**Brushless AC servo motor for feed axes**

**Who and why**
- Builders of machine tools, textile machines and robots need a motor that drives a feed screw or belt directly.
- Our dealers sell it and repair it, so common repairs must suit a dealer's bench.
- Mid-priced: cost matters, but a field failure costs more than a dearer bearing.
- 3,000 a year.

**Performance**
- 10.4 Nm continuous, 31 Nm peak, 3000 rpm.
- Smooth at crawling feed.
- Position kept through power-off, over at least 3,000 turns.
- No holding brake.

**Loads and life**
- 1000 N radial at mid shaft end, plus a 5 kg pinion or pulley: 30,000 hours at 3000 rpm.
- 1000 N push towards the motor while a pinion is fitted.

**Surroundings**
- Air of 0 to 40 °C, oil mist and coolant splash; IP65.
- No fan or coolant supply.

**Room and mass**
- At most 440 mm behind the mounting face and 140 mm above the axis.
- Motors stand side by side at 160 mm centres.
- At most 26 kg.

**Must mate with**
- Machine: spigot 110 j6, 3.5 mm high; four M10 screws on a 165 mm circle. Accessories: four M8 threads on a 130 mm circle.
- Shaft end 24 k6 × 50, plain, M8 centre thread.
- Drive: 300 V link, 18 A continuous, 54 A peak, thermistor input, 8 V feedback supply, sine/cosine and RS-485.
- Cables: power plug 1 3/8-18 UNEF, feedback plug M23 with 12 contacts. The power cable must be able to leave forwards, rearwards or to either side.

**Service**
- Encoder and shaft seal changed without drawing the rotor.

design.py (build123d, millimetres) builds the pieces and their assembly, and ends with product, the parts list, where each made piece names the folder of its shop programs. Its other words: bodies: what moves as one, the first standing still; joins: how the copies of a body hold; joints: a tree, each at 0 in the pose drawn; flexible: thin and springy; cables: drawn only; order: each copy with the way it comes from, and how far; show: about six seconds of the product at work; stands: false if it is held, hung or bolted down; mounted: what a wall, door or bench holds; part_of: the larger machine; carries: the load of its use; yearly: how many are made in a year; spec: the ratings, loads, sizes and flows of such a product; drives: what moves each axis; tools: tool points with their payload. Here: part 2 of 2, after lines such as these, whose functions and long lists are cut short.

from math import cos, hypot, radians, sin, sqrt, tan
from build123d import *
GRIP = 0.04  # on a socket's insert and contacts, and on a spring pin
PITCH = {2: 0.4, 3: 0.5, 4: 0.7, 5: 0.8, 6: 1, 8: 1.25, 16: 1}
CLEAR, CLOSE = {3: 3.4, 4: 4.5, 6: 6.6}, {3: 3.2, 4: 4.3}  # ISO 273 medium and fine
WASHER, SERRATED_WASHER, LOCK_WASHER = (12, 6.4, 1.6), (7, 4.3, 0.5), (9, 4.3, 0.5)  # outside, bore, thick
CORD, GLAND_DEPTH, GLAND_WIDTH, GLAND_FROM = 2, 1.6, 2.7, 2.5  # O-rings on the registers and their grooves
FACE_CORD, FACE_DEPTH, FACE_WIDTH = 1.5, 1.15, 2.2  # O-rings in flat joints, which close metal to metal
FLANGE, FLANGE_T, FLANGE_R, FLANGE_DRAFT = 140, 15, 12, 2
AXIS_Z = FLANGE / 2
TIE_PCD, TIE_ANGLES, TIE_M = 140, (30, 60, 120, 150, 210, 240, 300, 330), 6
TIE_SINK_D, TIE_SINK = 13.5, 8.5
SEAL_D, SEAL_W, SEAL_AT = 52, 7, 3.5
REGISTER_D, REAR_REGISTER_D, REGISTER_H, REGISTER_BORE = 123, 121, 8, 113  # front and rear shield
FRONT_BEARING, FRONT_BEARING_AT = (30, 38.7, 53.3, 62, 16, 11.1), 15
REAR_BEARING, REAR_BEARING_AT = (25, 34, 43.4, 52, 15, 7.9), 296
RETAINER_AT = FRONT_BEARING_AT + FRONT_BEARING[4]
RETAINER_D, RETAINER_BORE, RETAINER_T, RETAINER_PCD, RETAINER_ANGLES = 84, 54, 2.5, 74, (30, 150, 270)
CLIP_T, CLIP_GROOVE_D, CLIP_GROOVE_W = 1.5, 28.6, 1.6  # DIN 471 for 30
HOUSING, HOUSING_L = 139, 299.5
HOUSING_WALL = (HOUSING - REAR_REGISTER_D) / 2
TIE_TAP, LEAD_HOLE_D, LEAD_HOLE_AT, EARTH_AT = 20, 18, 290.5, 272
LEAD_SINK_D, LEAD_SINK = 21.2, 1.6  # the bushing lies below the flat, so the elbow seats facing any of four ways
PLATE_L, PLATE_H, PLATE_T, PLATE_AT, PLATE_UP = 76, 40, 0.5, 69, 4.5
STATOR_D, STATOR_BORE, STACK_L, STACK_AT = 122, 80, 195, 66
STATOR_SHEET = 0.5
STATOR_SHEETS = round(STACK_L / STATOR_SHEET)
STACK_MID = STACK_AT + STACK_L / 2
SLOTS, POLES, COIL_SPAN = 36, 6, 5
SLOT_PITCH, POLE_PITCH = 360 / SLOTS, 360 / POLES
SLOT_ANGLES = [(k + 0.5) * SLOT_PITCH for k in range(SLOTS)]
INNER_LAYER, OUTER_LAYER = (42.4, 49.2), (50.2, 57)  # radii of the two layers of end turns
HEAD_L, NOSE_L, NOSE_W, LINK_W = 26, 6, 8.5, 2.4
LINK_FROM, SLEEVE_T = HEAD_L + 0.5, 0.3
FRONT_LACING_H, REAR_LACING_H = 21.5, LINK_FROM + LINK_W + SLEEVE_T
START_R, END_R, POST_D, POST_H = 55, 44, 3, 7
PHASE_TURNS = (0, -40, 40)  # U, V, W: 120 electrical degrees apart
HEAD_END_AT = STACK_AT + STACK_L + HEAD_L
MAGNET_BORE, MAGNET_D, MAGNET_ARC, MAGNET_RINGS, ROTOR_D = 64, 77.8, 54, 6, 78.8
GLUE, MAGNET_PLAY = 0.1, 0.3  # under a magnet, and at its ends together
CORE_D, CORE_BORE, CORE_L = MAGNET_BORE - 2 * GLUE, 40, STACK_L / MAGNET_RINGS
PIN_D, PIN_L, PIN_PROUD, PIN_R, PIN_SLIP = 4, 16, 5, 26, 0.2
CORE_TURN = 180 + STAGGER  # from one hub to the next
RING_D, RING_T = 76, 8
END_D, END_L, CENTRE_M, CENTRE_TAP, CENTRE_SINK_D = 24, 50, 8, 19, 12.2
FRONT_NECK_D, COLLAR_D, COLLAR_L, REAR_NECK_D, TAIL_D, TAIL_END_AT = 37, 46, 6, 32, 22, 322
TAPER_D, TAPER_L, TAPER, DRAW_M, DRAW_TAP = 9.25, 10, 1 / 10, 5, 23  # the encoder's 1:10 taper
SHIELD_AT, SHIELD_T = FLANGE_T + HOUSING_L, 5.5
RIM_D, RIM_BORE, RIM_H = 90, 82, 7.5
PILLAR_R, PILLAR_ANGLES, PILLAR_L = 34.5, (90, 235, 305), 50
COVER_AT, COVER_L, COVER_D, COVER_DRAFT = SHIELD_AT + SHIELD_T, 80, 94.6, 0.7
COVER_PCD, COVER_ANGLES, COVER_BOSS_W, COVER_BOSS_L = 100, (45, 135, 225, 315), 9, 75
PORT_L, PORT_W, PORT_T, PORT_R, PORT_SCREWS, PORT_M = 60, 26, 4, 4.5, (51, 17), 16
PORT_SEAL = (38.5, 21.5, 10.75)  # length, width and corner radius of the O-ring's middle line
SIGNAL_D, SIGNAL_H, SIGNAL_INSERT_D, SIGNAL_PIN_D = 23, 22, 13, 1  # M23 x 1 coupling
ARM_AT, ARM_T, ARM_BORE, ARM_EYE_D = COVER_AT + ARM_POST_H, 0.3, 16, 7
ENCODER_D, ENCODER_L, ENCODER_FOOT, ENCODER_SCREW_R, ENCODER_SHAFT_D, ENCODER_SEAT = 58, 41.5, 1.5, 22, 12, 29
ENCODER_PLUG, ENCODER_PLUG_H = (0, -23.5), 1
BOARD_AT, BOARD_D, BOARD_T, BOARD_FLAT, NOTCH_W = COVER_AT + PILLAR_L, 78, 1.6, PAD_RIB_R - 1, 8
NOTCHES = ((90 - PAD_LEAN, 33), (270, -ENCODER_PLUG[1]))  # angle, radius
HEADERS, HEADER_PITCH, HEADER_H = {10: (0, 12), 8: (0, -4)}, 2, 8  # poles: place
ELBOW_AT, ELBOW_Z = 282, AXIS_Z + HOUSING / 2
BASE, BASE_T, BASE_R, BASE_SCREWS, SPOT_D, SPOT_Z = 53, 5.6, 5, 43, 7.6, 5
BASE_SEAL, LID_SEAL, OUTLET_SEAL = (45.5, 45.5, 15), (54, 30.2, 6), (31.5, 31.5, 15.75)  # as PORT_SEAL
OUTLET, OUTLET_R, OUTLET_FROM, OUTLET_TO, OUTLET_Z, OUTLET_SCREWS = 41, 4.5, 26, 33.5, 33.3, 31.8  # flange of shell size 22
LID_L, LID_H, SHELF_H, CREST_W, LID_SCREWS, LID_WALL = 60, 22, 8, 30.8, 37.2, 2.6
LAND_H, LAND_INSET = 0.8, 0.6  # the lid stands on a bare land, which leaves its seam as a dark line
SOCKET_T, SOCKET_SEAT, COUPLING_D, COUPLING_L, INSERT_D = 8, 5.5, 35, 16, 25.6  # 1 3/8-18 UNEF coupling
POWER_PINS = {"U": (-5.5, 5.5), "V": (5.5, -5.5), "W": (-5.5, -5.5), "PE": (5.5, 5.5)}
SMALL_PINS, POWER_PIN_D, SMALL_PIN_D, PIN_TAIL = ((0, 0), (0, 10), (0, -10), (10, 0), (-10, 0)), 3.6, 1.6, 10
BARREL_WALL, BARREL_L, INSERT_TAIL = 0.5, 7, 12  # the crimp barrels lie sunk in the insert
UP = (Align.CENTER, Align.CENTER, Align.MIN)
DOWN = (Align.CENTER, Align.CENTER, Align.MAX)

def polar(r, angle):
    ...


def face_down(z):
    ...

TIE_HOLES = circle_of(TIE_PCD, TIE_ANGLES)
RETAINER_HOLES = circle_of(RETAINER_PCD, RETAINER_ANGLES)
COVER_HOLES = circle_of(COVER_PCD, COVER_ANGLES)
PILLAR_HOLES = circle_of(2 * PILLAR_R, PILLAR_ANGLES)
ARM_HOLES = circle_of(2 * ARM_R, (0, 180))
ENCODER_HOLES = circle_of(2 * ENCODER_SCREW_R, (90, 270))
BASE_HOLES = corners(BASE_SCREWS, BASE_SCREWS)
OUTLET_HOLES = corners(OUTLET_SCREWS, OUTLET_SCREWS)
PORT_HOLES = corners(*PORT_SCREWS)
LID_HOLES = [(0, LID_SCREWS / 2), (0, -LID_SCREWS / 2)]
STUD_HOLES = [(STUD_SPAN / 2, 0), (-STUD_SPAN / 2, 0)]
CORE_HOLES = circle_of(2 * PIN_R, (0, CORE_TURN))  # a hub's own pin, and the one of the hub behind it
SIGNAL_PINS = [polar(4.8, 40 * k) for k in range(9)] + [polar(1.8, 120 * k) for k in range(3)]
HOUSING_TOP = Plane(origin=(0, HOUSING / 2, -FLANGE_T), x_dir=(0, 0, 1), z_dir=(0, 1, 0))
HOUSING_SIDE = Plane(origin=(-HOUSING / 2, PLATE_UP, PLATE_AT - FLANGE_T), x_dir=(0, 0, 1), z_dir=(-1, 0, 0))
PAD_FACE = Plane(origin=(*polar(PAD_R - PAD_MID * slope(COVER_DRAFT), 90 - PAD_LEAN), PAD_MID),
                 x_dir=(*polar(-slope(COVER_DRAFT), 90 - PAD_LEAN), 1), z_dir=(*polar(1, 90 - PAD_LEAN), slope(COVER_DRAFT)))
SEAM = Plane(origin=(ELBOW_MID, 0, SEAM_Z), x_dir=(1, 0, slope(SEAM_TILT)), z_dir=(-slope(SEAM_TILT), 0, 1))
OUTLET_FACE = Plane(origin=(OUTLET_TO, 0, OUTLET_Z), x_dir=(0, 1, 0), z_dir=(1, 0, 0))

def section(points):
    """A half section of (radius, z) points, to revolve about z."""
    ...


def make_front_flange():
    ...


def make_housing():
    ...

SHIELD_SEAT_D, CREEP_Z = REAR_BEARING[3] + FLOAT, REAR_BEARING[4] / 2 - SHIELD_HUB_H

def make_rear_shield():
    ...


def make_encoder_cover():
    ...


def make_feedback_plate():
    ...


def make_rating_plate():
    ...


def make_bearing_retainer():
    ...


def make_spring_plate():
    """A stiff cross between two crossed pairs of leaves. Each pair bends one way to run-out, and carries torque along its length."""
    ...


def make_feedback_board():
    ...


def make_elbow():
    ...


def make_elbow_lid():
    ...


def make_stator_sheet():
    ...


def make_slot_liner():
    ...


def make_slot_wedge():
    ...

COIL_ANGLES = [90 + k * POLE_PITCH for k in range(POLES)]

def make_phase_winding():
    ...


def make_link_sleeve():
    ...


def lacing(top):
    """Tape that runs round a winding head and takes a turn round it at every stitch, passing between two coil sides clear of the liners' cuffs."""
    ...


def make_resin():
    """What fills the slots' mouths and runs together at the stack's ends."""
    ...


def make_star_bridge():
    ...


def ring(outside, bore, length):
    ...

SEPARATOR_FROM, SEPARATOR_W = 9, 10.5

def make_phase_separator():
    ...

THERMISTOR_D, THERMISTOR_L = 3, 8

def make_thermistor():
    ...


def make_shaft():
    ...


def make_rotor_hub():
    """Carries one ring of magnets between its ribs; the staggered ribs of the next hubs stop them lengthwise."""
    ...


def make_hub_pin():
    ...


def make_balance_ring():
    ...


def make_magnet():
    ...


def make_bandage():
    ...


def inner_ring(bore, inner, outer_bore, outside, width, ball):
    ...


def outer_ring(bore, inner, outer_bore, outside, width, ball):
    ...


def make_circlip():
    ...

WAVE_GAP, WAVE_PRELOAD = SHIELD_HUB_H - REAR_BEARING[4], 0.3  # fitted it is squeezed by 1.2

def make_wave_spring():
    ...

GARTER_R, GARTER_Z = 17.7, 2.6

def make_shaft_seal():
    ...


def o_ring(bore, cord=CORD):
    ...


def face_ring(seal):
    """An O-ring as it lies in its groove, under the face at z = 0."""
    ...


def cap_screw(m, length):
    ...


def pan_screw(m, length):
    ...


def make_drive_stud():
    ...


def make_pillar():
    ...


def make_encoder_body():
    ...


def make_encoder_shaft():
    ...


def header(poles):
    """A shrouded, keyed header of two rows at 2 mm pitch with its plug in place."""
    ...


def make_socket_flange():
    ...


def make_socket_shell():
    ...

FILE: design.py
def make_socket_insert():
    with BuildPart() as insert:
        with Locations((0, 0, -INSERT_TAIL)):
            Cylinder((INSERT_D + GRIP) / 2, INSERT_TAIL + SOCKET_T + 2, align=UP)
        for pins, d in ((POWER_PINS.values(), POWER_PIN_D), (SMALL_PINS, SMALL_PIN_D)):
            with Locations(*[Pos(x, y) * face_down(-INSERT_TAIL) for x, y in pins]):
                CounterBoreHole((d - GRIP) / 2, d / 2 + BARREL_WALL + 0.2, INSERT_TAIL - PIN_TAIL + BARREL_L, 30)
    return insert.part


def contact(d, tail, length):
    with BuildPart() as pin:
        with Locations((0, 0, -tail)):
            Cylinder(d / 2, tail + length, align=UP)
        fillet(pin.edges().sort_by(Axis.Z)[-1], 0.4 * d)
    return pin.part


def crimp_contact(d, length):
    with BuildPart() as pin:
        add(contact(d, PIN_TAIL, length))
        with Locations((0, 0, -PIN_TAIL)):
            Cylinder(d / 2 + BARREL_WALL, BARREL_L, align=UP)
    return pin.part


def make_signal_shell():
    r = SIGNAL_D / 2
    with BuildPart() as shell:
        with BuildSketch():
            RegularPolygon(r - 0.5, 6, major_radius=False)
        extrude(amount=4)
        revolve(section([(0, -PORT_T - 0.5), (PORT_M / 2, -PORT_T - 0.5), (PORT_M / 2, 1), (r - 1.5, 1), (r - 1.5, 12), (r, 13), (r, SIGNAL_H - 0.7),
                         (r - 0.7, SIGNAL_H), (0, SIGNAL_H)]), Axis.Z)
        with Locations((0, 0, SIGNAL_H)):
            CounterBoreHole(SIGNAL_INSERT_D / 2, r - 2.5, 11, 2 * SIGNAL_H)
    return shell.part


def make_signal_insert():
    with BuildPart() as insert:
        Cylinder((SIGNAL_INSERT_D + GRIP) / 2, SIGNAL_H - 11, align=UP)
        with Locations(*SIGNAL_PINS):
            Hole((SIGNAL_PIN_D - GRIP) / 2, SIGNAL_H)
    return insert.part


def make_lead_bushing():
    r, grip, barb, arm = LEAD_HOLE_D / 2, HOUSING_WALL - LEAD_SINK + 0.2, 0.4, 30
    end = -grip - 1.2
    with BuildPart() as bushing:
        revolve(section([(r - 1, 1.5), (r - 1.2, 1), (r - 1.2, end + 0.4), (r - 0.8, end), (r - 0.4, end), (r, -grip), (r, 0), (r + 1.5, 0),
                         (r + 1.5, 1.5)]), Axis.Z)
        # Two barbed arms catch behind the housing's wall
        for side in (0, 180):
            revolve(section([(r - 0.8, end), (r - 0.4, end), (r + barb, -grip), (r - 0.8, -grip)]).rotate(Axis.Z, side - arm / 2), Axis.Z, arm)
            with Locations((0, 0, -1.5)), PolarLocations(r, 2, side - arm / 2 - 2, 2 * (arm + 4)):
                Box(4, 0.8, -end, align=DOWN, mode=Mode.SUBTRACT)
    return bushing.part


LUG_T, LUG_REACH, LUG_H = 0.8, 8, 9


def make_earth_lug():
    with BuildPart() as lug:
        with BuildSketch():
            Circle(4)
            Rectangle(4, LUG_REACH, align=(Align.CENTER, Align.MIN))
            Circle(CLOSE[4] / 2, mode=Mode.SUBTRACT)
        extrude(amount=LUG_T)
        with Locations((0, LUG_REACH)):
            Cylinder(2.3, LUG_H, align=UP)
    return lug.part


# ---------------------------------------------------------------- Places

def on_axis(at, turn=0):
    return Plane(origin=(at, 0, AXIS_Z), x_dir=(0, 1, 0), z_dir=(1, 0, 0)).location * Rot(0, 0, turn)


def each(place, points, z=0, flip=False):
    return [place * Pos(x, y, z) * Rot(180 * flip, 0, 0) for x, y in points]


HUB_PLACES = [(STACK_AT + k * CORE_L, k * CORE_TURN) for k in range(MAGNET_RINGS)]
MAGNET_PLACES = [(at + MAGNET_PLAY / 2, turn + p * POLE_PITCH - MAGNET_ARC / 2) for at, turn in HUB_PLACES for p in range(POLES)]
SLEEVE_TURNS = [a + turn for turn in PHASE_TURNS for a in COIL_ANGLES[:-1]]
GLAND_MID = GLAND_FROM + GLAND_WIDTH / 2
ON_TOP = on_axis(FLANGE_T) * HOUSING_TOP.location
ON_SIDE = on_axis(FLANGE_T) * HOUSING_SIDE.location
ELBOW = Pos(ELBOW_AT, 0, ELBOW_Z)
ON_SEAM = ELBOW * SEAM.location
LID = ON_SEAM * Pos(0, 0, LAND_H)
SOCKET = ELBOW * OUTLET_FACE.location
ON_PAD = on_axis(COVER_AT) * PAD_FACE.location
SIGNAL = ON_PAD * Pos(0, 0, PORT_T)
THERMISTOR = on_axis(HEAD_END_AT - THERMISTOR_D / 2) * Pos(-(NOSE_W + THERMISTOR_D) / 2, INNER_LAYER[0] + 1, 0) * Rot(-90, 0, 0)

if __name__ == "__main__":
    stator_sheet, hub, hub_pin, magnet, balance_ring = make_stator_sheet(), make_rotor_hub(), make_hub_pin(), make_magnet(), make_balance_ring()
    liner, wedge, phase, separator, sleeve = make_slot_liner(), make_slot_wedge(), make_phase_winding(), make_phase_separator(), make_link_sleeve()
    washer, serrated_washer, pillar, stud = ring(*WASHER), ring(*SERRATED_WASHER), make_pillar(), make_drive_stud()
    tie_screw, m4_screw, cover_screw, m3_screw = cap_screw(TIE_M, 25), cap_screw(4, 12), cap_screw(4, 85), cap_screw(3, 10)
    small_screw, lid_screw = pan_screw(3, 6), pan_screw(3, 16)
    power_pin, small_pin = crimp_contact(POWER_PIN_D, SOCKET_T + 13), crimp_contact(SMALL_PIN_D, SOCKET_T + 11)
    signal_pin = contact(SIGNAL_PIN_D, 2, SIGNAL_H - 3)
    assembly = Compound(children=[
        on_axis(FLANGE_T) * make_housing(),  # Housing-1
        on_axis(0) * make_front_flange(),  # Front flange-1
        on_axis(SHIELD_AT) * make_rear_shield(),  # Rear shield-1
        on_axis(COVER_AT) * make_encoder_cover(),  # Encoder cover-1
        on_axis(FLANGE_T + GLAND_MID) * o_ring(REGISTER_D - 2 * GLAND_DEPTH),  # Flange O-ring-1
        on_axis(SHIELD_AT - GLAND_MID) * o_ring(REAR_REGISTER_D - 2 * GLAND_DEPTH),  # Shield O-ring-1
        on_axis(COVER_AT + GLAND_MID) * o_ring(RIM_D - 2 * GLAND_DEPTH),  # Cover O-ring-1
        *[p * washer for p in each(on_axis(TIE_SINK), TIE_HOLES, flip=True) + each(on_axis(COVER_AT), TIE_HOLES)],  # Shield washer
        *[p * tie_screw for p in each(on_axis(TIE_SINK), TIE_HOLES, -WASHER[2], True) + each(on_axis(COVER_AT), TIE_HOLES, WASHER[2])],  # Shield screw
        *[p * cover_screw for p in each(on_axis(COVER_AT), COVER_HOLES, COVER_BOSS_L)],  # Cover screw
        ON_SIDE * make_rating_plate(),  # Rating plate-1
        *[p * stud for p in each(ON_SIDE, STUD_HOLES, PLATE_T)],  # Drive stud

        *[on_axis(STACK_AT + k * STATOR_SHEET) * stator_sheet for k in range(STATOR_SHEETS)],  # Stator sheet
        *[on_axis(STACK_MID, a) * liner for a in SLOT_ANGLES],  # Slot liner
        *[on_axis(STACK_MID, a) * wedge for a in SLOT_ANGLES],  # Slot wedge
        *[on_axis(STACK_MID, turn) * phase for turn in PHASE_TURNS],  # Phase winding
        *[on_axis(at) * separator for at in (STACK_AT - SEPARATOR_FROM - SEPARATOR_W, STACK_AT + STACK_L + SEPARATOR_FROM)],  # Phase separator
        *[on_axis(STACK_AT + STACK_L + LINK_FROM + LINK_W / 2, turn) * sleeve for turn in SLEEVE_TURNS],  # Link sleeve
        on_axis(STACK_AT) * Rot(180, 0, 0) * lacing(FRONT_LACING_H),  # Front lacing-1
        on_axis(STACK_AT + STACK_L) * lacing(REAR_LACING_H),  # Rear lacing-1
        on_axis(STACK_AT) * make_resin(),  # Impregnating resin-1
        on_axis(HEAD_END_AT + POST_H) * make_star_bridge(),  # Star bridge-1
        THERMISTOR * make_thermistor(),  # Thermistor-1

        on_axis(0) * make_shaft(),  # Shaft-1
        *[on_axis(at) * balance_ring for at in (STACK_AT - RING_T, STACK_AT + STACK_L)],  # Balance ring
        *[on_axis(at, turn) * hub for at, turn in HUB_PLACES],  # Rotor hub
        *[on_axis(at - PIN_PROUD, turn) * Pos(*CORE_HOLES[0]) * hub_pin for at, turn in HUB_PLACES[1:]],  # Hub pin
        *[on_axis(at, angle) * magnet for at, angle in MAGNET_PLACES],  # Magnet
        on_axis(STACK_AT) * make_bandage(),  # Bandage-1

        on_axis(FRONT_BEARING_AT) * inner_ring(*FRONT_BEARING),  # Front bearing inner ring-1
        on_axis(FRONT_BEARING_AT) * outer_ring(*FRONT_BEARING),  # Front bearing outer ring-1
        on_axis(REAR_BEARING_AT) * inner_ring(*REAR_BEARING),  # Rear bearing inner ring-1
        on_axis(REAR_BEARING_AT) * outer_ring(*REAR_BEARING),  # Rear bearing outer ring-1
        on_axis(SHIELD_AT + CREEP_Z) * o_ring(REAR_BEARING[3], FACE_CORD),  # Bearing O-ring-1
        on_axis(RETAINER_AT) * make_bearing_retainer(),  # Bearing retainer-1
        *[p * m4_screw for p in each(on_axis(RETAINER_AT), RETAINER_HOLES, RETAINER_T)],  # Retainer screw
        on_axis(FRONT_BEARING_AT - CLIP_T) * make_circlip(),  # Circlip-1
        on_axis(SHIELD_AT - WAVE_GAP - WAVE_PRELOAD / 2) * make_wave_spring(),  # Wave spring-1
        on_axis(SEAL_AT) * make_shaft_seal(),  # Shaft seal-1
        on_axis(SEAL_AT + GARTER_Z) * o_ring(2 * GARTER_R - 1.8, 1.8),  # Seal garter-1

        on_axis(ARM_AT + ARM_T) * make_encoder_body(),  # Encoder body-1
        on_axis(TAIL_END_AT) * make_encoder_shaft(),  # Encoder shaft-1
        on_axis(TAIL_END_AT + ENCODER_SEAT) * cap_screw(DRAW_M, 50),  # Encoder screw-1
        on_axis(ARM_AT) * make_spring_plate(),  # Spring plate-1
        *[p * small_screw for p in each(on_axis(ARM_AT), ENCODER_HOLES, flip=True) + each(on_axis(ARM_AT), ARM_HOLES, ARM_T)],  # Spring plate screw
        *[p * pillar for p in each(on_axis(COVER_AT), PILLAR_HOLES)],  # Board pillar
        on_axis(BOARD_AT) * make_feedback_board(),  # Feedback board-1
        *[p * small_screw for p in each(on_axis(BOARD_AT), PILLAR_HOLES, BOARD_T)],  # Board screw
        on_axis(BOARD_AT) * Pos(*HEADERS[10], BOARD_T) * header(10),  # Feedback header-1
        on_axis(BOARD_AT) * Pos(*HEADERS[8], BOARD_T) * header(8),  # Encoder header-1
        ON_PAD * face_ring(PORT_SEAL),  # Feedback O-ring-1
        ON_PAD * make_feedback_plate(),  # Feedback plate-1
        *[p * m3_screw for p in each(SIGNAL, PORT_HOLES)],  # Feedback plate screw
        SIGNAL * make_signal_shell(),  # Feedback socket shell-1
        SIGNAL * make_signal_insert(),  # Feedback socket insert-1
        *[p * signal_pin for p in each(SIGNAL, SIGNAL_PINS)],  # Feedback contact

        ON_TOP * Pos(LEAD_HOLE_AT, 0, -LEAD_SINK) * make_lead_bushing(),  # Lead bushing-1
        ON_TOP * Pos(EARTH_AT, 0) * make_earth_lug(),  # Earth lug-1
        ON_TOP * Pos(EARTH_AT, 0, LUG_T) * ring(*LOCK_WASHER),  # Earth washer-1
        ON_TOP * Pos(EARTH_AT, 0, LUG_T + LOCK_WASHER[2]) * pan_screw(4, 8),  # Earth screw-1
        ELBOW * make_elbow(),  # Elbow-1
        ELBOW * face_down(0) * face_ring(BASE_SEAL),  # Base O-ring-1
        *[p * serrated_washer for p in each(ELBOW, BASE_HOLES, SPOT_Z)],  # Elbow washer
        *[p * m4_screw for p in each(ELBOW, BASE_HOLES, SPOT_Z + SERRATED_WASHER[2])],  # Elbow screw
        ON_SEAM * face_ring(LID_SEAL),  # Lid O-ring-1
        LID * make_elbow_lid(),  # Elbow lid-1
        *[p * lid_screw for p in each(LID, LID_HOLES, SHELF_H)],  # Lid screw
        SOCKET * face_ring(OUTLET_SEAL),  # Outlet O-ring-1
        SOCKET * make_socket_flange(),  # Power socket flange-1
        SOCKET * Pos(0, 0, SOCKET_T) * make_socket_shell(),  # Power socket shell-1
        SOCKET * make_socket_insert(),  # Power socket insert-1
        *[p * power_pin for p in each(SOCKET, POWER_PINS.values())],  # Power contact
        *[p * small_pin for p in each(SOCKET, SMALL_PINS)],  # Sensor contact
        *[p * m3_screw for p in each(SOCKET, OUTLET_HOLES, SOCKET_SEAT)],  # Socket screw
    ])


# ---------------------------------------------------------------- Product

def copies(name, count, first=1):
    return [f"{name}-{k}" for k in range(first, first + count)]


def put(names, way=None, travel=30, **more):
    return {"put": [names] if isinstance(names, str) else names, **({"from": list(way), "travel": travel} if way else {}), **more}


def outward(place):
    return [round(v, 6) for v in Plane(place).z_dir]


def wire(d, finish, *points):
    """Each point is a place and the way that the wire runs there."""
    return {"d": d, "finish": finish, "through": [["frame", [round(v, 2) for v in at], [round(v, 3) for v in way]] for at, way in points]}


def inside(at, y, z):
    return at, y, AXIS_Z + z


def in_elbow(x, y, z):
    return ELBOW_AT + x, y, ELBOW_Z + z


def o_ring_of(size, grams):
    return {"bought": f"O-ring {size}, FKM 70", "material": "rubber FKM", "finish": "black rubber", "grams": grams}


def tail_of(pin):
    return tuple((SOCKET * Pos(*pin, -PIN_TAIL)).position)


FRONT, REAR, TOP = (-1, 0, 0), (1, 0, 0), (0, 0, 1)
BLACK, STEEL = "#46444a paint", "blackened steel"
POWER_SOCKET = "power flange socket, shell size 22, keyed insert for crimp contacts, 4 x 36 A and 5 x 6 A, 630 V, 125 C, bare seat"
FEEDBACK_SOCKET = "feedback socket M23, 12 pins, M16 x 1 stub with seal, 125 C"
ENCODER = "multiturn absolute optical encoder 58, 4096 turns, sine and cosine 1 Vpp into 120 ohm, RS-485, data memory, 7 to 12 V 0.08 A, 115 C, taper 1:10"
LIP_SEAL = "radial shaft seal 30 x 52 x 7 FKM"
DRIVE_END_BEARING = "deep groove ball bearing 6206-2Z C3, 30 x 62 x 16, high-capacity type (HR6206 or equal, 23.3 kN), polyurea grease for 150 C"
TAIL_BEARING = "deep groove ball bearing 6205-2Z C3, 25 x 52 x 15, polyurea grease for 150 C"
STATOR, MAGNETS = copies("Stator sheet", STATOR_SHEETS), copies("Magnet", MAGNET_RINGS * POLES)
HUBS, HUB_PINS = copies("Rotor hub", MAGNET_RINGS), copies("Hub pin", MAGNET_RINGS - 1)
LINERS, WEDGES, PHASES = copies("Slot liner", SLOTS), copies("Slot wedge", SLOTS), copies("Phase winding", 3)
SLEEVES, LACINGS = copies("Link sleeve", len(SLEEVE_TURNS)), ["Front lacing-1", "Rear lacing-1"]
POWER_PARTS, CONTACTS = ["Power socket flange-1", "Power socket shell-1", "Power socket insert-1"], copies("Power contact", 4) + copies("Sensor contact", 5)
FEEDBACK_PARTS = ["Feedback socket shell-1", "Feedback socket insert-1", *copies("Feedback contact", 12)]
LEADS_AT, LEAD_SPACING, IN_BUSH, BEND_FROM = HEAD_END_AT + POST_H - 1.5, 4.2, HOUSING / 2 - 8, HOUSING / 2 - 4
PAD_OUT = outward(ON_PAD)
PLUGS_AT, LOOP_AT, LOOP_R = BOARD_AT + BOARD_T + HEADER_H, COVER_AT + COVER_L - 7, 31
SENSOR_LEADS_AT, BEND_R, ARCH_R = LEAD_HOLE_AT - 5.5, 11.5, (HEADERS[8][1] - ENCODER_PLUG[1]) / 2


def service_loop(pin, x, y):
    """A lead swings forward to x in the elbow before it turns back to its contact: slack to handle the contact outside the open lid."""
    z = tail_of(pin)[2]
    return [((ELBOW_AT + x, y, z - BEND_R), TOP), ((ELBOW_AT + x + BEND_R, y, z), REAR), (tail_of(pin), REAR)]


def s_bend(start, end):
    """The middle of two equal bends between two upright runs."""
    chord = (Vector(end) - Vector(start)).normalized()
    return (Vector(start) + Vector(end)) / 2, 2 * chord.Z * chord - Vector(TOP)


def phase_lead(name, turn, colour):
    way, pin = turn / PHASE_TURNS[2], POWER_PINS[name]
    side = -way * LEAD_SPACING
    if way:
        start = [(inside(LEADS_AT, *polar(START_R, 90 + turn)), (0, way, 0.3)), (inside(LEADS_AT, side - way * 13, IN_BUSH - 15), (0, way, 0.3))]
    else:
        start = [(inside(LEADS_AT, 0, START_R), TOP)]
    rise, loop = inside(LEADS_AT, side, BEND_FROM), service_loop(pin, -5.5 if way else -11, side)
    return wire(3.4, colour, *start, (inside(LEADS_AT, side, IN_BUSH), TOP), (rise, TOP), s_bend(rise, loop[0][0]), *loop)


def sensor_lead(pin, y):
    start = THERMISTOR * Pos(y, 0, THERMISTOR_L)
    return wire(1.2, "white plastic", (start.position, TOP), (inside(SENSOR_LEADS_AT, y - 2.5, IN_BUSH - 2), TOP),
                (inside(SENSOR_LEADS_AT, y - 2.5, BEND_FROM + 1.5), TOP), (in_elbow(-2, y - 7.5, 3.5), (-0.7, -0.6, 0.3)), *service_loop(pin, -8, y - 10))


product = {
    "name": "AC servo motor, frame 140, 10.4 Nm, 3000 rpm",
    "yearly": 3000,
    "pieces": {
        "Housing": {"folder": "housing", "material": "aluminium 6063-T6", "finish": BLACK},
        "Front flange": {"folder": "front_flange", "material": "aluminium A356", "finish": "aluminium"},
        "Rear shield": {"folder": "rear_shield", "material": "aluminium A380", "finish": BLACK},
        "Encoder cover": {"folder": "encoder_cover", "material": "aluminium A380", "finish": BLACK},
        "Elbow": {"folder": "elbow", "material": "aluminium A380", "finish": BLACK},
        "Elbow lid": {"folder": "elbow_lid", "material": "aluminium A380", "finish": BLACK},
        "Feedback plate": {"folder": "feedback_plate", "material": "aluminium 5052-H32", "finish": BLACK},
        "Rating plate": {"folder": "rating_plate", "material": "aluminium 5052-H32", "finish": "aluminium"},
        "Shaft": {"folder": "shaft", "material": "steel C45", "finish": "steel"},
        # The strip comes annealed, with its insulating coat (EC-5) on both faces
        "Stator sheet": {"folder": "stator_sheet", "material": "electrical steel M400-50A", "finish": "steel"},
        "Rotor hub": {"folder": "rotor_hub", "material": "sintered steel", "finish": "steel"},
        "Balance ring": {"folder": "balance_ring", "material": "stainless steel 303", "finish": "stainless steel"},
        "Bearing retainer": {"folder": "bearing_retainer", "material": "structural steel S355", "finish": "zinc steel"},
        "Spring plate": {"folder": "spring_plate", "material": "stainless spring steel 301", "finish": "stainless steel"},
        "Feedback board": {"folder": "feedback_board", "material": "FR4", "finish": "green plastic"},
        # Each phase: 6 coils in series, wound left and right in turn, of 9 turns with 6 wires in hand; 0.14 ohm. A phase's wires are one solid
        # They give 0.70 Nm/A cold and 0.59 warm. At 10.4 Nm and 3000 rpm, flanged to its machine in air of 40 C, the housing runs near 95 C
        # and the winding near 107 C.
        "Phase winding": {"bought": "enamelled copper wire 0.9, class H, 178 m, wound in the stator", "material": "copper", "finish": "copper", "grams": 1020},
        "Star bridge": {"bought": "flat copper wire 4 x 1.5, sleeved", "material": "copper", "finish": "copper", "grams": 3.5},
        "Slot liner": {"bought": "creased slot liner, aramid and polyester 0.25", "material": "PET", "finish": "#e9e2c8 plastic", "grams": 2.1},

        "Slot wedge": {"bought": "slot wedge strip 4.8 x 0.9, glass laminate", "material": "phenolic laminate", "finish": "#b98a4a plastic", "grams": 1.4},
        "Phase separator": {"bought": "glass cloth tape 10", "material": "fabric", "finish": "#e9e2c8 plastic", "grams": 2},
        "Link sleeve": {"bought": "braided glass sleeving 2.5, class H", "material": "fabric", "finish": "#e9e2c8 plastic", "grams": 0.2},
        "Front lacing": {"bought": "glass lacing tape 1.6, 1.6 m", "material": "fabric", "finish": "#e9e2c8 plastic", "grams": 1.2},
        "Rear lacing": {"bought": "glass lacing tape 1.6, 1.9 m", "material": "fabric", "finish": "#e9e2c8 plastic", "grams": 1.4},
        "Impregnating resin": {"bought": "impregnating resin, class H, dipped under vacuum and baked", "material": "epoxy resin", "finish": "#a8742c plastic",
                               "grams": 22},
        # It trips before the encoder and the sockets, which run nearly as warm as the winding, pass their ratings
        "Thermistor": {"bought": "winding thermistor, 130 C", "finish": "blue plastic", "grams": 0.3},
        # Magnetised on the banded rotor, north and south in turn. The grade keeps its strength at the trailing edge under peak current in a cold motor
        "Magnet": {"bought": "La-Co ferrite arc magnet 77.8 x 64 x 32.2, 54 degrees, grade FB12H or equal, Br 0.46 T, HcJ 430 kA/m, 415 at least",
                   "material": "ferrite", "finish": "#3b3b3e plastic", "grams": 36.5},
        "Bandage": {"bought": "glass fibre banding tape with resin, two layers", "material": "glass fibre", "finish": "#c9c08a plastic", "grams": 45},
        # Both bearings have C3 clearance, since the fit on the shaft takes up the normal one
        "Front bearing inner ring": {"bought": DRIVE_END_BEARING, "finish": "steel", "grams": 60},
        "Front bearing outer ring": {"bought": DRIVE_END_BEARING, "finish": "steel", "grams": 140},
        "Rear bearing inner ring": {"bought": TAIL_BEARING, "finish": "steel", "grams": 40},
        "Rear bearing outer ring": {"bought": TAIL_BEARING, "finish": "steel", "grams": 90},
        "Circlip": {"bought": "circlip DIN 471 30 x 1.5", "material": "spring steel", "finish": STEEL, "grams": 3.3, "flexible": True},
        "Wave spring": {"bought": "wave spring washer 51 x 43 x 0.5, 4 waves, 4.7 free, 150 N at 3.5", "material": "spring steel", "finish": STEEL,
                        "grams": 2.6, "flexible": True},
        "Shaft seal": {"bought": LIP_SEAL, "material": "rubber FKM", "finish": "#74342f rubber", "grams": 13},
        "Seal garter": {"bought": LIP_SEAL, "material": "stainless steel 304", "finish": "stainless steel", "grams": 1},
        # The registers' rings are stretched 1.5 to 2 % on their grooves and greased. FKM, since the housing passes NBR's 100 C before the thermistor trips
        "Flange O-ring": o_ring_of("118 x 2", 2.2),
        "Shield O-ring": o_ring_of("116 x 2", 2.2),
        "Cover O-ring": o_ring_of("85 x 2", 1.6),
        "Bearing O-ring": o_ring_of("52 x 1.5", 0.5),
        "Base O-ring": o_ring_of("48 x 1.5", 0.5),
        "Lid O-ring": o_ring_of("48 x 1.5", 0.5),
        "Outlet O-ring": o_ring_of("30 x 1.5", 0.3),
        "Feedback O-ring": o_ring_of("30 x 1.5", 0.3),
        "Encoder body": {"bought": ENCODER, "finish": "aluminium", "grams": 230,
                         "threads": [{"male": False, "d": 3, "pitch": 0.5, "from": [x, y, 0], "to": [x, y, 8]} for x, y in ENCODER_HOLES]},
        "Encoder shaft": {"bought": ENCODER, "finish": "stainless steel", "grams": 25},
        "Board pillar": {"bought": "hexagon spacer M3 x 50, male and female", "material": "brass", "finish": "brass", "grams": 10,
                         "threads": [{"male": True, "d": 3, "pitch": 0.5, "from": [0, 0, 0], "to": [0, 0, -5]},
                                     {"male": False, "d": 3, "pitch": 0.5, "from": [0, 0, PILLAR_L], "to": [0, 0, PILLAR_L - 8]}]},
        "Feedback header": {"bought": "keyed header Minitek 2 mm, 2 x 5 poles, 125 C, with plug", "finish": "black plastic", "grams": 1.5},
        "Encoder header": {"bought": "keyed header Minitek 2 mm, 2 x 4 poles, 125 C, with plug", "finish": "black plastic", "grams": 1},
        "Feedback socket shell": {"bought": FEEDBACK_SOCKET, "material": "brass", "finish": "nickel", "grams": 38,
                                  "threads": [{"male": True, "d": PORT_M, "pitch": PITCH[PORT_M], "from": [0, 0, 0], "to": [0, 0, -PORT_T - 0.5]}]},
        "Feedback socket insert": {"bought": FEEDBACK_SOCKET, "material": "PBT-GF30 V0", "finish": "black plastic", "grams": 2},
        "Feedback contact": {"bought": FEEDBACK_SOCKET, "material": "brass", "finish": "gold", "grams": 0.15},
        "Power socket flange": {"bought": POWER_SOCKET, "material": "zinc", "finish": BLACK, "grams": 55},
        "Power socket shell": {"bought": POWER_SOCKET, "material": "brass", "finish": "nickel", "grams": 42},
        "Power socket insert": {"bought": POWER_SOCKET, "material": "PBT-GF30 V0", "finish": "grey plastic", "grams": 13},
        "Power contact": {"bought": "crimp pin contact 3.6 for 2.5 mm2, 36 A, released from the rear", "material": "brass", "finish": "silver", "grams": 3},
        "Sensor contact": {"bought": "crimp pin contact 1.6 for 0.5 mm2, 6 A, released from the rear", "material": "brass", "finish": "silver", "grams": 0.5},
        "Lead bushing": {"bought": "snap-in cable grommet bushing 18", "material": "PA6", "finish": "black plastic", "grams": 1.2},
        "Earth lug": {"bought": "ring terminal M4, 2.5 mm2, upright", "material": "copper", "finish": "tin", "grams": 1.2},
        "Drive stud": {"bought": "grooved drive stud ISO 8746 2 x 4", "material": "stainless steel 304", "finish": "stainless steel", "grams": 0.2},
        "Hub pin": {"bought": "slotted spring pin ISO 8752 4 x 16", "material": "spring steel", "finish": STEEL, "grams": 1},
        "Elbow washer": {"bought": "serrated safety washer 4.3 x 7 x 0.5", "material": "spring steel", "finish": STEEL, "grams": 0.1},
        "Earth washer": {"bought": "DIN137 M4"},
        # The feedback socket's stub and all screws but the earth screw go in with thread locker, which is no join here
        "Shield screw": {"bought": "ISO4762 M6x25", "finish": STEEL},
        "Shield washer": {"bought": "ISO7089 M6", "finish": STEEL},
        "Cover screw": {"bought": "ISO4762 M4x85", "finish": BLACK},
        "Retainer screw": {"bought": "ISO4762 M4x12"},
        "Elbow screw": {"bought": "ISO4762 M4x12", "finish": BLACK},
        "Lid screw": {"bought": "ISO7045 M3x16", "finish": BLACK},
        "Socket screw": {"bought": "ISO4762 M3x10", "finish": BLACK},
        "Feedback plate screw": {"bought": "ISO4762 M3x10", "finish": BLACK},
        "Encoder screw": {"bought": "ISO4762 M5x50"},
        "Spring plate screw": {"bought": "ISO7045 M3x6"},
        "Board screw": {"bought": "ISO7045 M3x6"},
        "Earth screw": {"bought": "ISO7045 M4x8"},
    },
    "bodies": {
        "frame": ["Housing-1"],
        "rotor": ["Shaft-1", *copies("Balance ring", 2), *HUBS, *HUB_PINS, *MAGNETS, "Bandage-1", "Front bearing inner ring-1",
                  "Rear bearing inner ring-1", "Circlip-1", "Encoder shaft-1", "Encoder screw-1"],
    },
    "joins": [
        *[[a, b, "weld"] for a, b in zip(STATOR, STATOR[1:])],  # TIG seams along the notches
        *[[sheet, "Housing-1", "press"] for sheet in STATOR],  # shrunk in
        # Impregnating resin bonds liners, wedges and coils along the whole stack
        *[[liner, STATOR[STATOR_SHEETS // 2], "glue"] for liner in LINERS],
        *[[wedge, liner, "glue"] for wedge, liner in zip(WEDGES, LINERS)],
        *[[phase, LINERS[round((COIL_ANGLES[0] + turn) / SLOT_PITCH + COIL_SPAN / 2 - 0.5)], "glue"] for phase, turn in zip(PHASES, PHASE_TURNS)],
        *[[separator, PHASES[0], "glue"] for separator in copies("Phase separator", 2)],
        *[[sleeve, PHASES[k // (POLES - 1)], "glue"] for k, sleeve in enumerate(SLEEVES)],
        *[[tape, phase, "tie"] for tape in LACINGS for phase in PHASES],
        ["Impregnating resin-1", STATOR[STATOR_SHEETS // 2], "glue"],
        ["Thermistor-1", PHASES[0], "glue"],
        *[["Star bridge-1", phase, "solder"] for phase in PHASES],
        *[[piece, "Shaft-1", "press"] for piece in HUBS + copies("Balance ring", 2)],  # shrunk on
        *[[pin, hub, "press"] for pin, hub in zip(HUB_PINS, HUBS[1:])],
        *[[magnet, HUBS[k // POLES], "glue"] for k, magnet in enumerate(MAGNETS)],
        *[["Bandage-1", magnet, "glue"] for magnet in MAGNETS],
        ["Front bearing inner ring-1", "Shaft-1", "press"],
        ["Rear bearing inner ring-1", "Shaft-1", "press"],
        ["Circlip-1", "Shaft-1", "snap"],
        ["Shaft seal-1", "Front flange-1", "press"],
        ["Lead bushing-1", "Housing-1", "snap"],
        *[[stud, "Housing-1", "press"] for stud in copies("Drive stud", 2)],
        *[[pin, "Feedback socket insert-1", "press"] for pin in FEEDBACK_PARTS[2:]],
        *[[pin, "Power socket insert-1", "press"] for pin in CONTACTS],
        ["Feedback socket insert-1", "Feedback socket shell-1", "press"],
        *[["Power socket insert-1", part, "press"] for part in POWER_PARTS[:2]],
        ["Feedback header-1", "Feedback board-1", "solder"],
        ["Encoder header-1", "Feedback board-1", "solder"],
    ],
    "joints": [{"name": "shaft", "type": "hinge", "on": "frame", "moves": "rotor", "at": [0, 0, AXIS_Z], "axis": [1, 0, 0]}],
    "drives": [{"joint": "shaft", "by": [PHASES[0], MAGNETS[0]], "rated": 10.4, "peak": 31, "speed": 3000 * 6, "brake": False}],
    "tools": [{"on": "Shaft-1", "at": [-END_L / 2, 0, AXIS_Z], "payload_kg": 5}],  # a pinion, pulley or coupling
    # The drive stands in its cabinet; it has the fuses and the current limit, brakes within that limit, cuts the power and holds the stop circuit.
    # Power: the drive's inverter, 300 V link, 18 A rated and 54 A peak -> power socket U, V, W -> 2.5 mm2 class H leads -> phases -> star bridge.
    # Earth: power socket PE -> 2.5 mm2 lead -> lug on the housing. Shields, cover, feedback plate, elbow, lid and power socket are each
    # screwed down metal to metal on faces that are masked from the paint, with their O-rings sunk in grooves.
    # Temperature: the drive's sensor input, 5 V 1 mA -> two small contacts -> thermistor. Two more are kept for a brake.
    # Feedback: the drive's 8 V 0.1 A -> feedback socket -> 10-core harness -> board (reverse diode, filter, surge clamps) -> 8-core harness -> encoder.
    # The encoder itself drives the sine, cosine and RS-485 pairs, and holds the motor's data.
    "cables": [
        *[phase_lead(name, turn, colour) for name, turn, colour in zip("UVW", PHASE_TURNS, ("brown plastic", "black plastic", "grey plastic"))],
        wire(3.4, "#9ab52a plastic", (inside(EARTH_AT, LUG_REACH, HOUSING / 2 + LUG_H), TOP), (in_elbow(-12, LUG_REACH, 34), TOP),
             (in_elbow(0, LUG_REACH - 1, 46), REAR), (in_elbow(20, POWER_PINS["PE"][0], OUTLET_Z + POWER_PINS["PE"][1]), REAR),
             (tail_of(POWER_PINS["PE"]), REAR)),
        sensor_lead(SMALL_PINS[0], 0.7),
        sensor_lead(SMALL_PINS[4], -0.7),
        # Its loop behind the board lets the cover come off before the plug is pulled
        wire(3.5, "grey plastic", ((SIGNAL * Pos(0, 0, -2)).position, [-v for v in PAD_OUT]),
             (inside(BOARD_AT + 4, *polar(NOTCHES[0][1], NOTCHES[0][0])), REAR),
             (inside(PLUGS_AT, *polar(NOTCHES[0][1], NOTCHES[0][0])), REAR),
             *[(inside(LOOP_AT, *polar(LOOP_R, a)), (0, *polar(1, a - 90))) for a in (38, -30, -100, -165)],
             (inside(LOOP_AT, HEADERS[10][0] - 14, HEADERS[10][1]), (0, 1, 0)), (inside(PLUGS_AT, *HEADERS[10]), FRONT)),
        wire(3, "grey plastic", (inside(ARM_AT + ARM_T + ENCODER_L + ENCODER_PLUG_H, *ENCODER_PLUG), REAR),
             (inside(PLUGS_AT, *ENCODER_PLUG), REAR), (inside(PLUGS_AT + ARCH_R, HEADERS[8][0], HEADERS[8][1] - ARCH_R), TOP),
             (inside(PLUGS_AT, *HEADERS[8]), FRONT)),
    ],
    "order": [
        put("Housing-1"),
        {"group": "stator", "steps": [
            put(STATOR[0]),
            *[put(sheet, REAR, 2) for sheet in STATOR[1:]],
            put(LINERS, REAR, 220),
            *[put(phase, in_place="wound") for phase in PHASES],
            put(SLEEVES, in_place="threaded"),
            put(copies("Phase separator", 2), in_place="wound"),
            put(WEDGES, FRONT, 240),
            put("Star bridge-1", REAR),
            put("Thermistor-1", TOP),
            put(LACINGS, in_place="tied"),
            put("Impregnating resin-1", in_place="poured")]},
        put("@stator", FRONT, 280),  # into the heated housing, up to its shoulder, with the leads on top
        put("Lead bushing-1", TOP),  # the leads, with their contacts crimped on, are drawn up through it from the open rear end
        {"group": "flange", "steps": [
            put("Front flange-1"),
            put(["Front bearing inner ring-1", "Front bearing outer ring-1"], REAR),
            put("Bearing retainer-1", REAR),
            put(copies("Retainer screw", 3), REAR),
            put("Flange O-ring-1", REAR)]},
        *[{"group": hub, "steps": [put(hub), put(pin, FRONT)]} for pin, hub in zip(HUB_PINS, HUBS[1:])],
        {"group": "rotor", "steps": [
            put("Shaft-1"),
            put("Balance ring-2", FRONT, 330),
            *[put("@" + hub, FRONT, 320) for hub in HUBS[:0:-1]],  # each goes on hot, over the pin of the one before
            put(HUBS[0], FRONT, 160),
            put("Balance ring-1", FRONT, 130),
            *[put(magnet, outward(on_axis(0, angle + MAGNET_ARC / 2) * Rot(0, 90, 0)), 15) for magnet, (_, angle) in zip(MAGNETS, MAGNET_PLACES)],
            put("Bandage-1", in_place="wound"),  # cured and trued between centres; then the rotor is magnetised and balanced
            put(["Rear bearing inner ring-1", "Rear bearing outer ring-1"], REAR, 40),
            put("@flange", FRONT, 100),
            put("Circlip-1", FRONT, 80)]},
        put("@rotor", FRONT, 340),
        put(copies("Shield washer", 8), FRONT),
        put(copies("Shield screw", 8), FRONT, 40),
        {"group": "shield", "steps": [
            put("Rear shield-1"),
            put("Wave spring-1", FRONT),
            put("Bearing O-ring-1", FRONT),
            put("Shield O-ring-1", FRONT),
            put("Cover O-ring-1", REAR)]},
        put("@shield", REAR, 40),
        put(copies("Shield washer", 8, 9), REAR),
        put(copies("Shield screw", 8, 9), REAR, 40),
        put(["Shaft seal-1", "Seal garter-1"], FRONT, 70),
        put("Earth lug-1", TOP),
        put("Earth washer-1", TOP),
        put("Earth screw-1", TOP),
        {"group": "elbow", "steps": [
            put("Elbow-1"),
            put("Outlet O-ring-1", REAR),
            put(POWER_PARTS, REAR),
            put(copies("Socket screw", 4), REAR, 40),
            put("Base O-ring-1", (0, 0, -1))]},
        put("@elbow", TOP),
        put(copies("Elbow washer", 4), TOP, 70),
        put(copies("Elbow screw", 4), TOP, 70),
        put(CONTACTS, FRONT, 80),  # plugged straight into the insert through the open seam
        put("Lid O-ring-1", outward(ON_SEAM)),
        put("Elbow lid-1", outward(ON_SEAM)),
        put(copies("Lid screw", 2), outward(ON_SEAM), 40),
        {"group": "encoder", "steps": [
            put(["Encoder body-1", "Encoder shaft-1"]),
            put("Spring plate-1", FRONT),
            put(copies("Spring plate screw", 2), FRONT)]},
        put("@encoder", REAR, 40),
        put("Encoder screw-1", REAR, 80),  # tightened once the encoder is turned to the poles
        put(copies("Spring plate screw", 2, 3), REAR, 60),
        put(copies("Board pillar", 3), REAR, 60),
        {"group": "board", "steps": [put("Feedback board-1"), put(["Feedback header-1", "Encoder header-1"], REAR)]},
        put("@board", REAR),
        put(copies("Board screw", 3), REAR),
        {"group": "cover", "steps": [
            put("Encoder cover-1"),
            put("Feedback O-ring-1", PAD_OUT),
            put("Feedback plate-1", PAD_OUT),
            put(copies("Feedback plate screw", 4), PAD_OUT),
            put(FEEDBACK_PARTS, PAD_OUT)]},
        put("@cover", REAR, 90),  # with its harness plugged into the board
        put(copies("Cover screw", 4), REAR, 100),
        put("Rating plate-1", outward(ON_SIDE)),
        put(copies("Drive stud", 2), outward(ON_SIDE)),
    ],
    "show": [{"move": {"shaft": 90}, "seconds": 0.8}, {"move": {"shaft": 180}, "seconds": 0.8},
             {"move": {"shaft": 1440}, "seconds": 2.4, "steady": True}, {"move": {"shaft": 0}, "seconds": 2}],
    "stands": False,
    "mounted": ["Front flange-1"],
    "part_of": "machine tool feed axis",
    "carries": [{"on": ["Shaft-1"], "newtons": 1000}],
    "spec": {"grams": 23000, "size": [450, 140, 195], "ip": 65, "volts": 300, "watts": 3300,
             "mates": [["Front flange-1", "PCD 165"], ["Shaft-1", "M8"]],
             "loads": [{"on": "Shaft-1", "newtons": 1000, "way": [0, 0, -1], "at": [-END_L / 2, 0, AXIS_Z]}]},
}
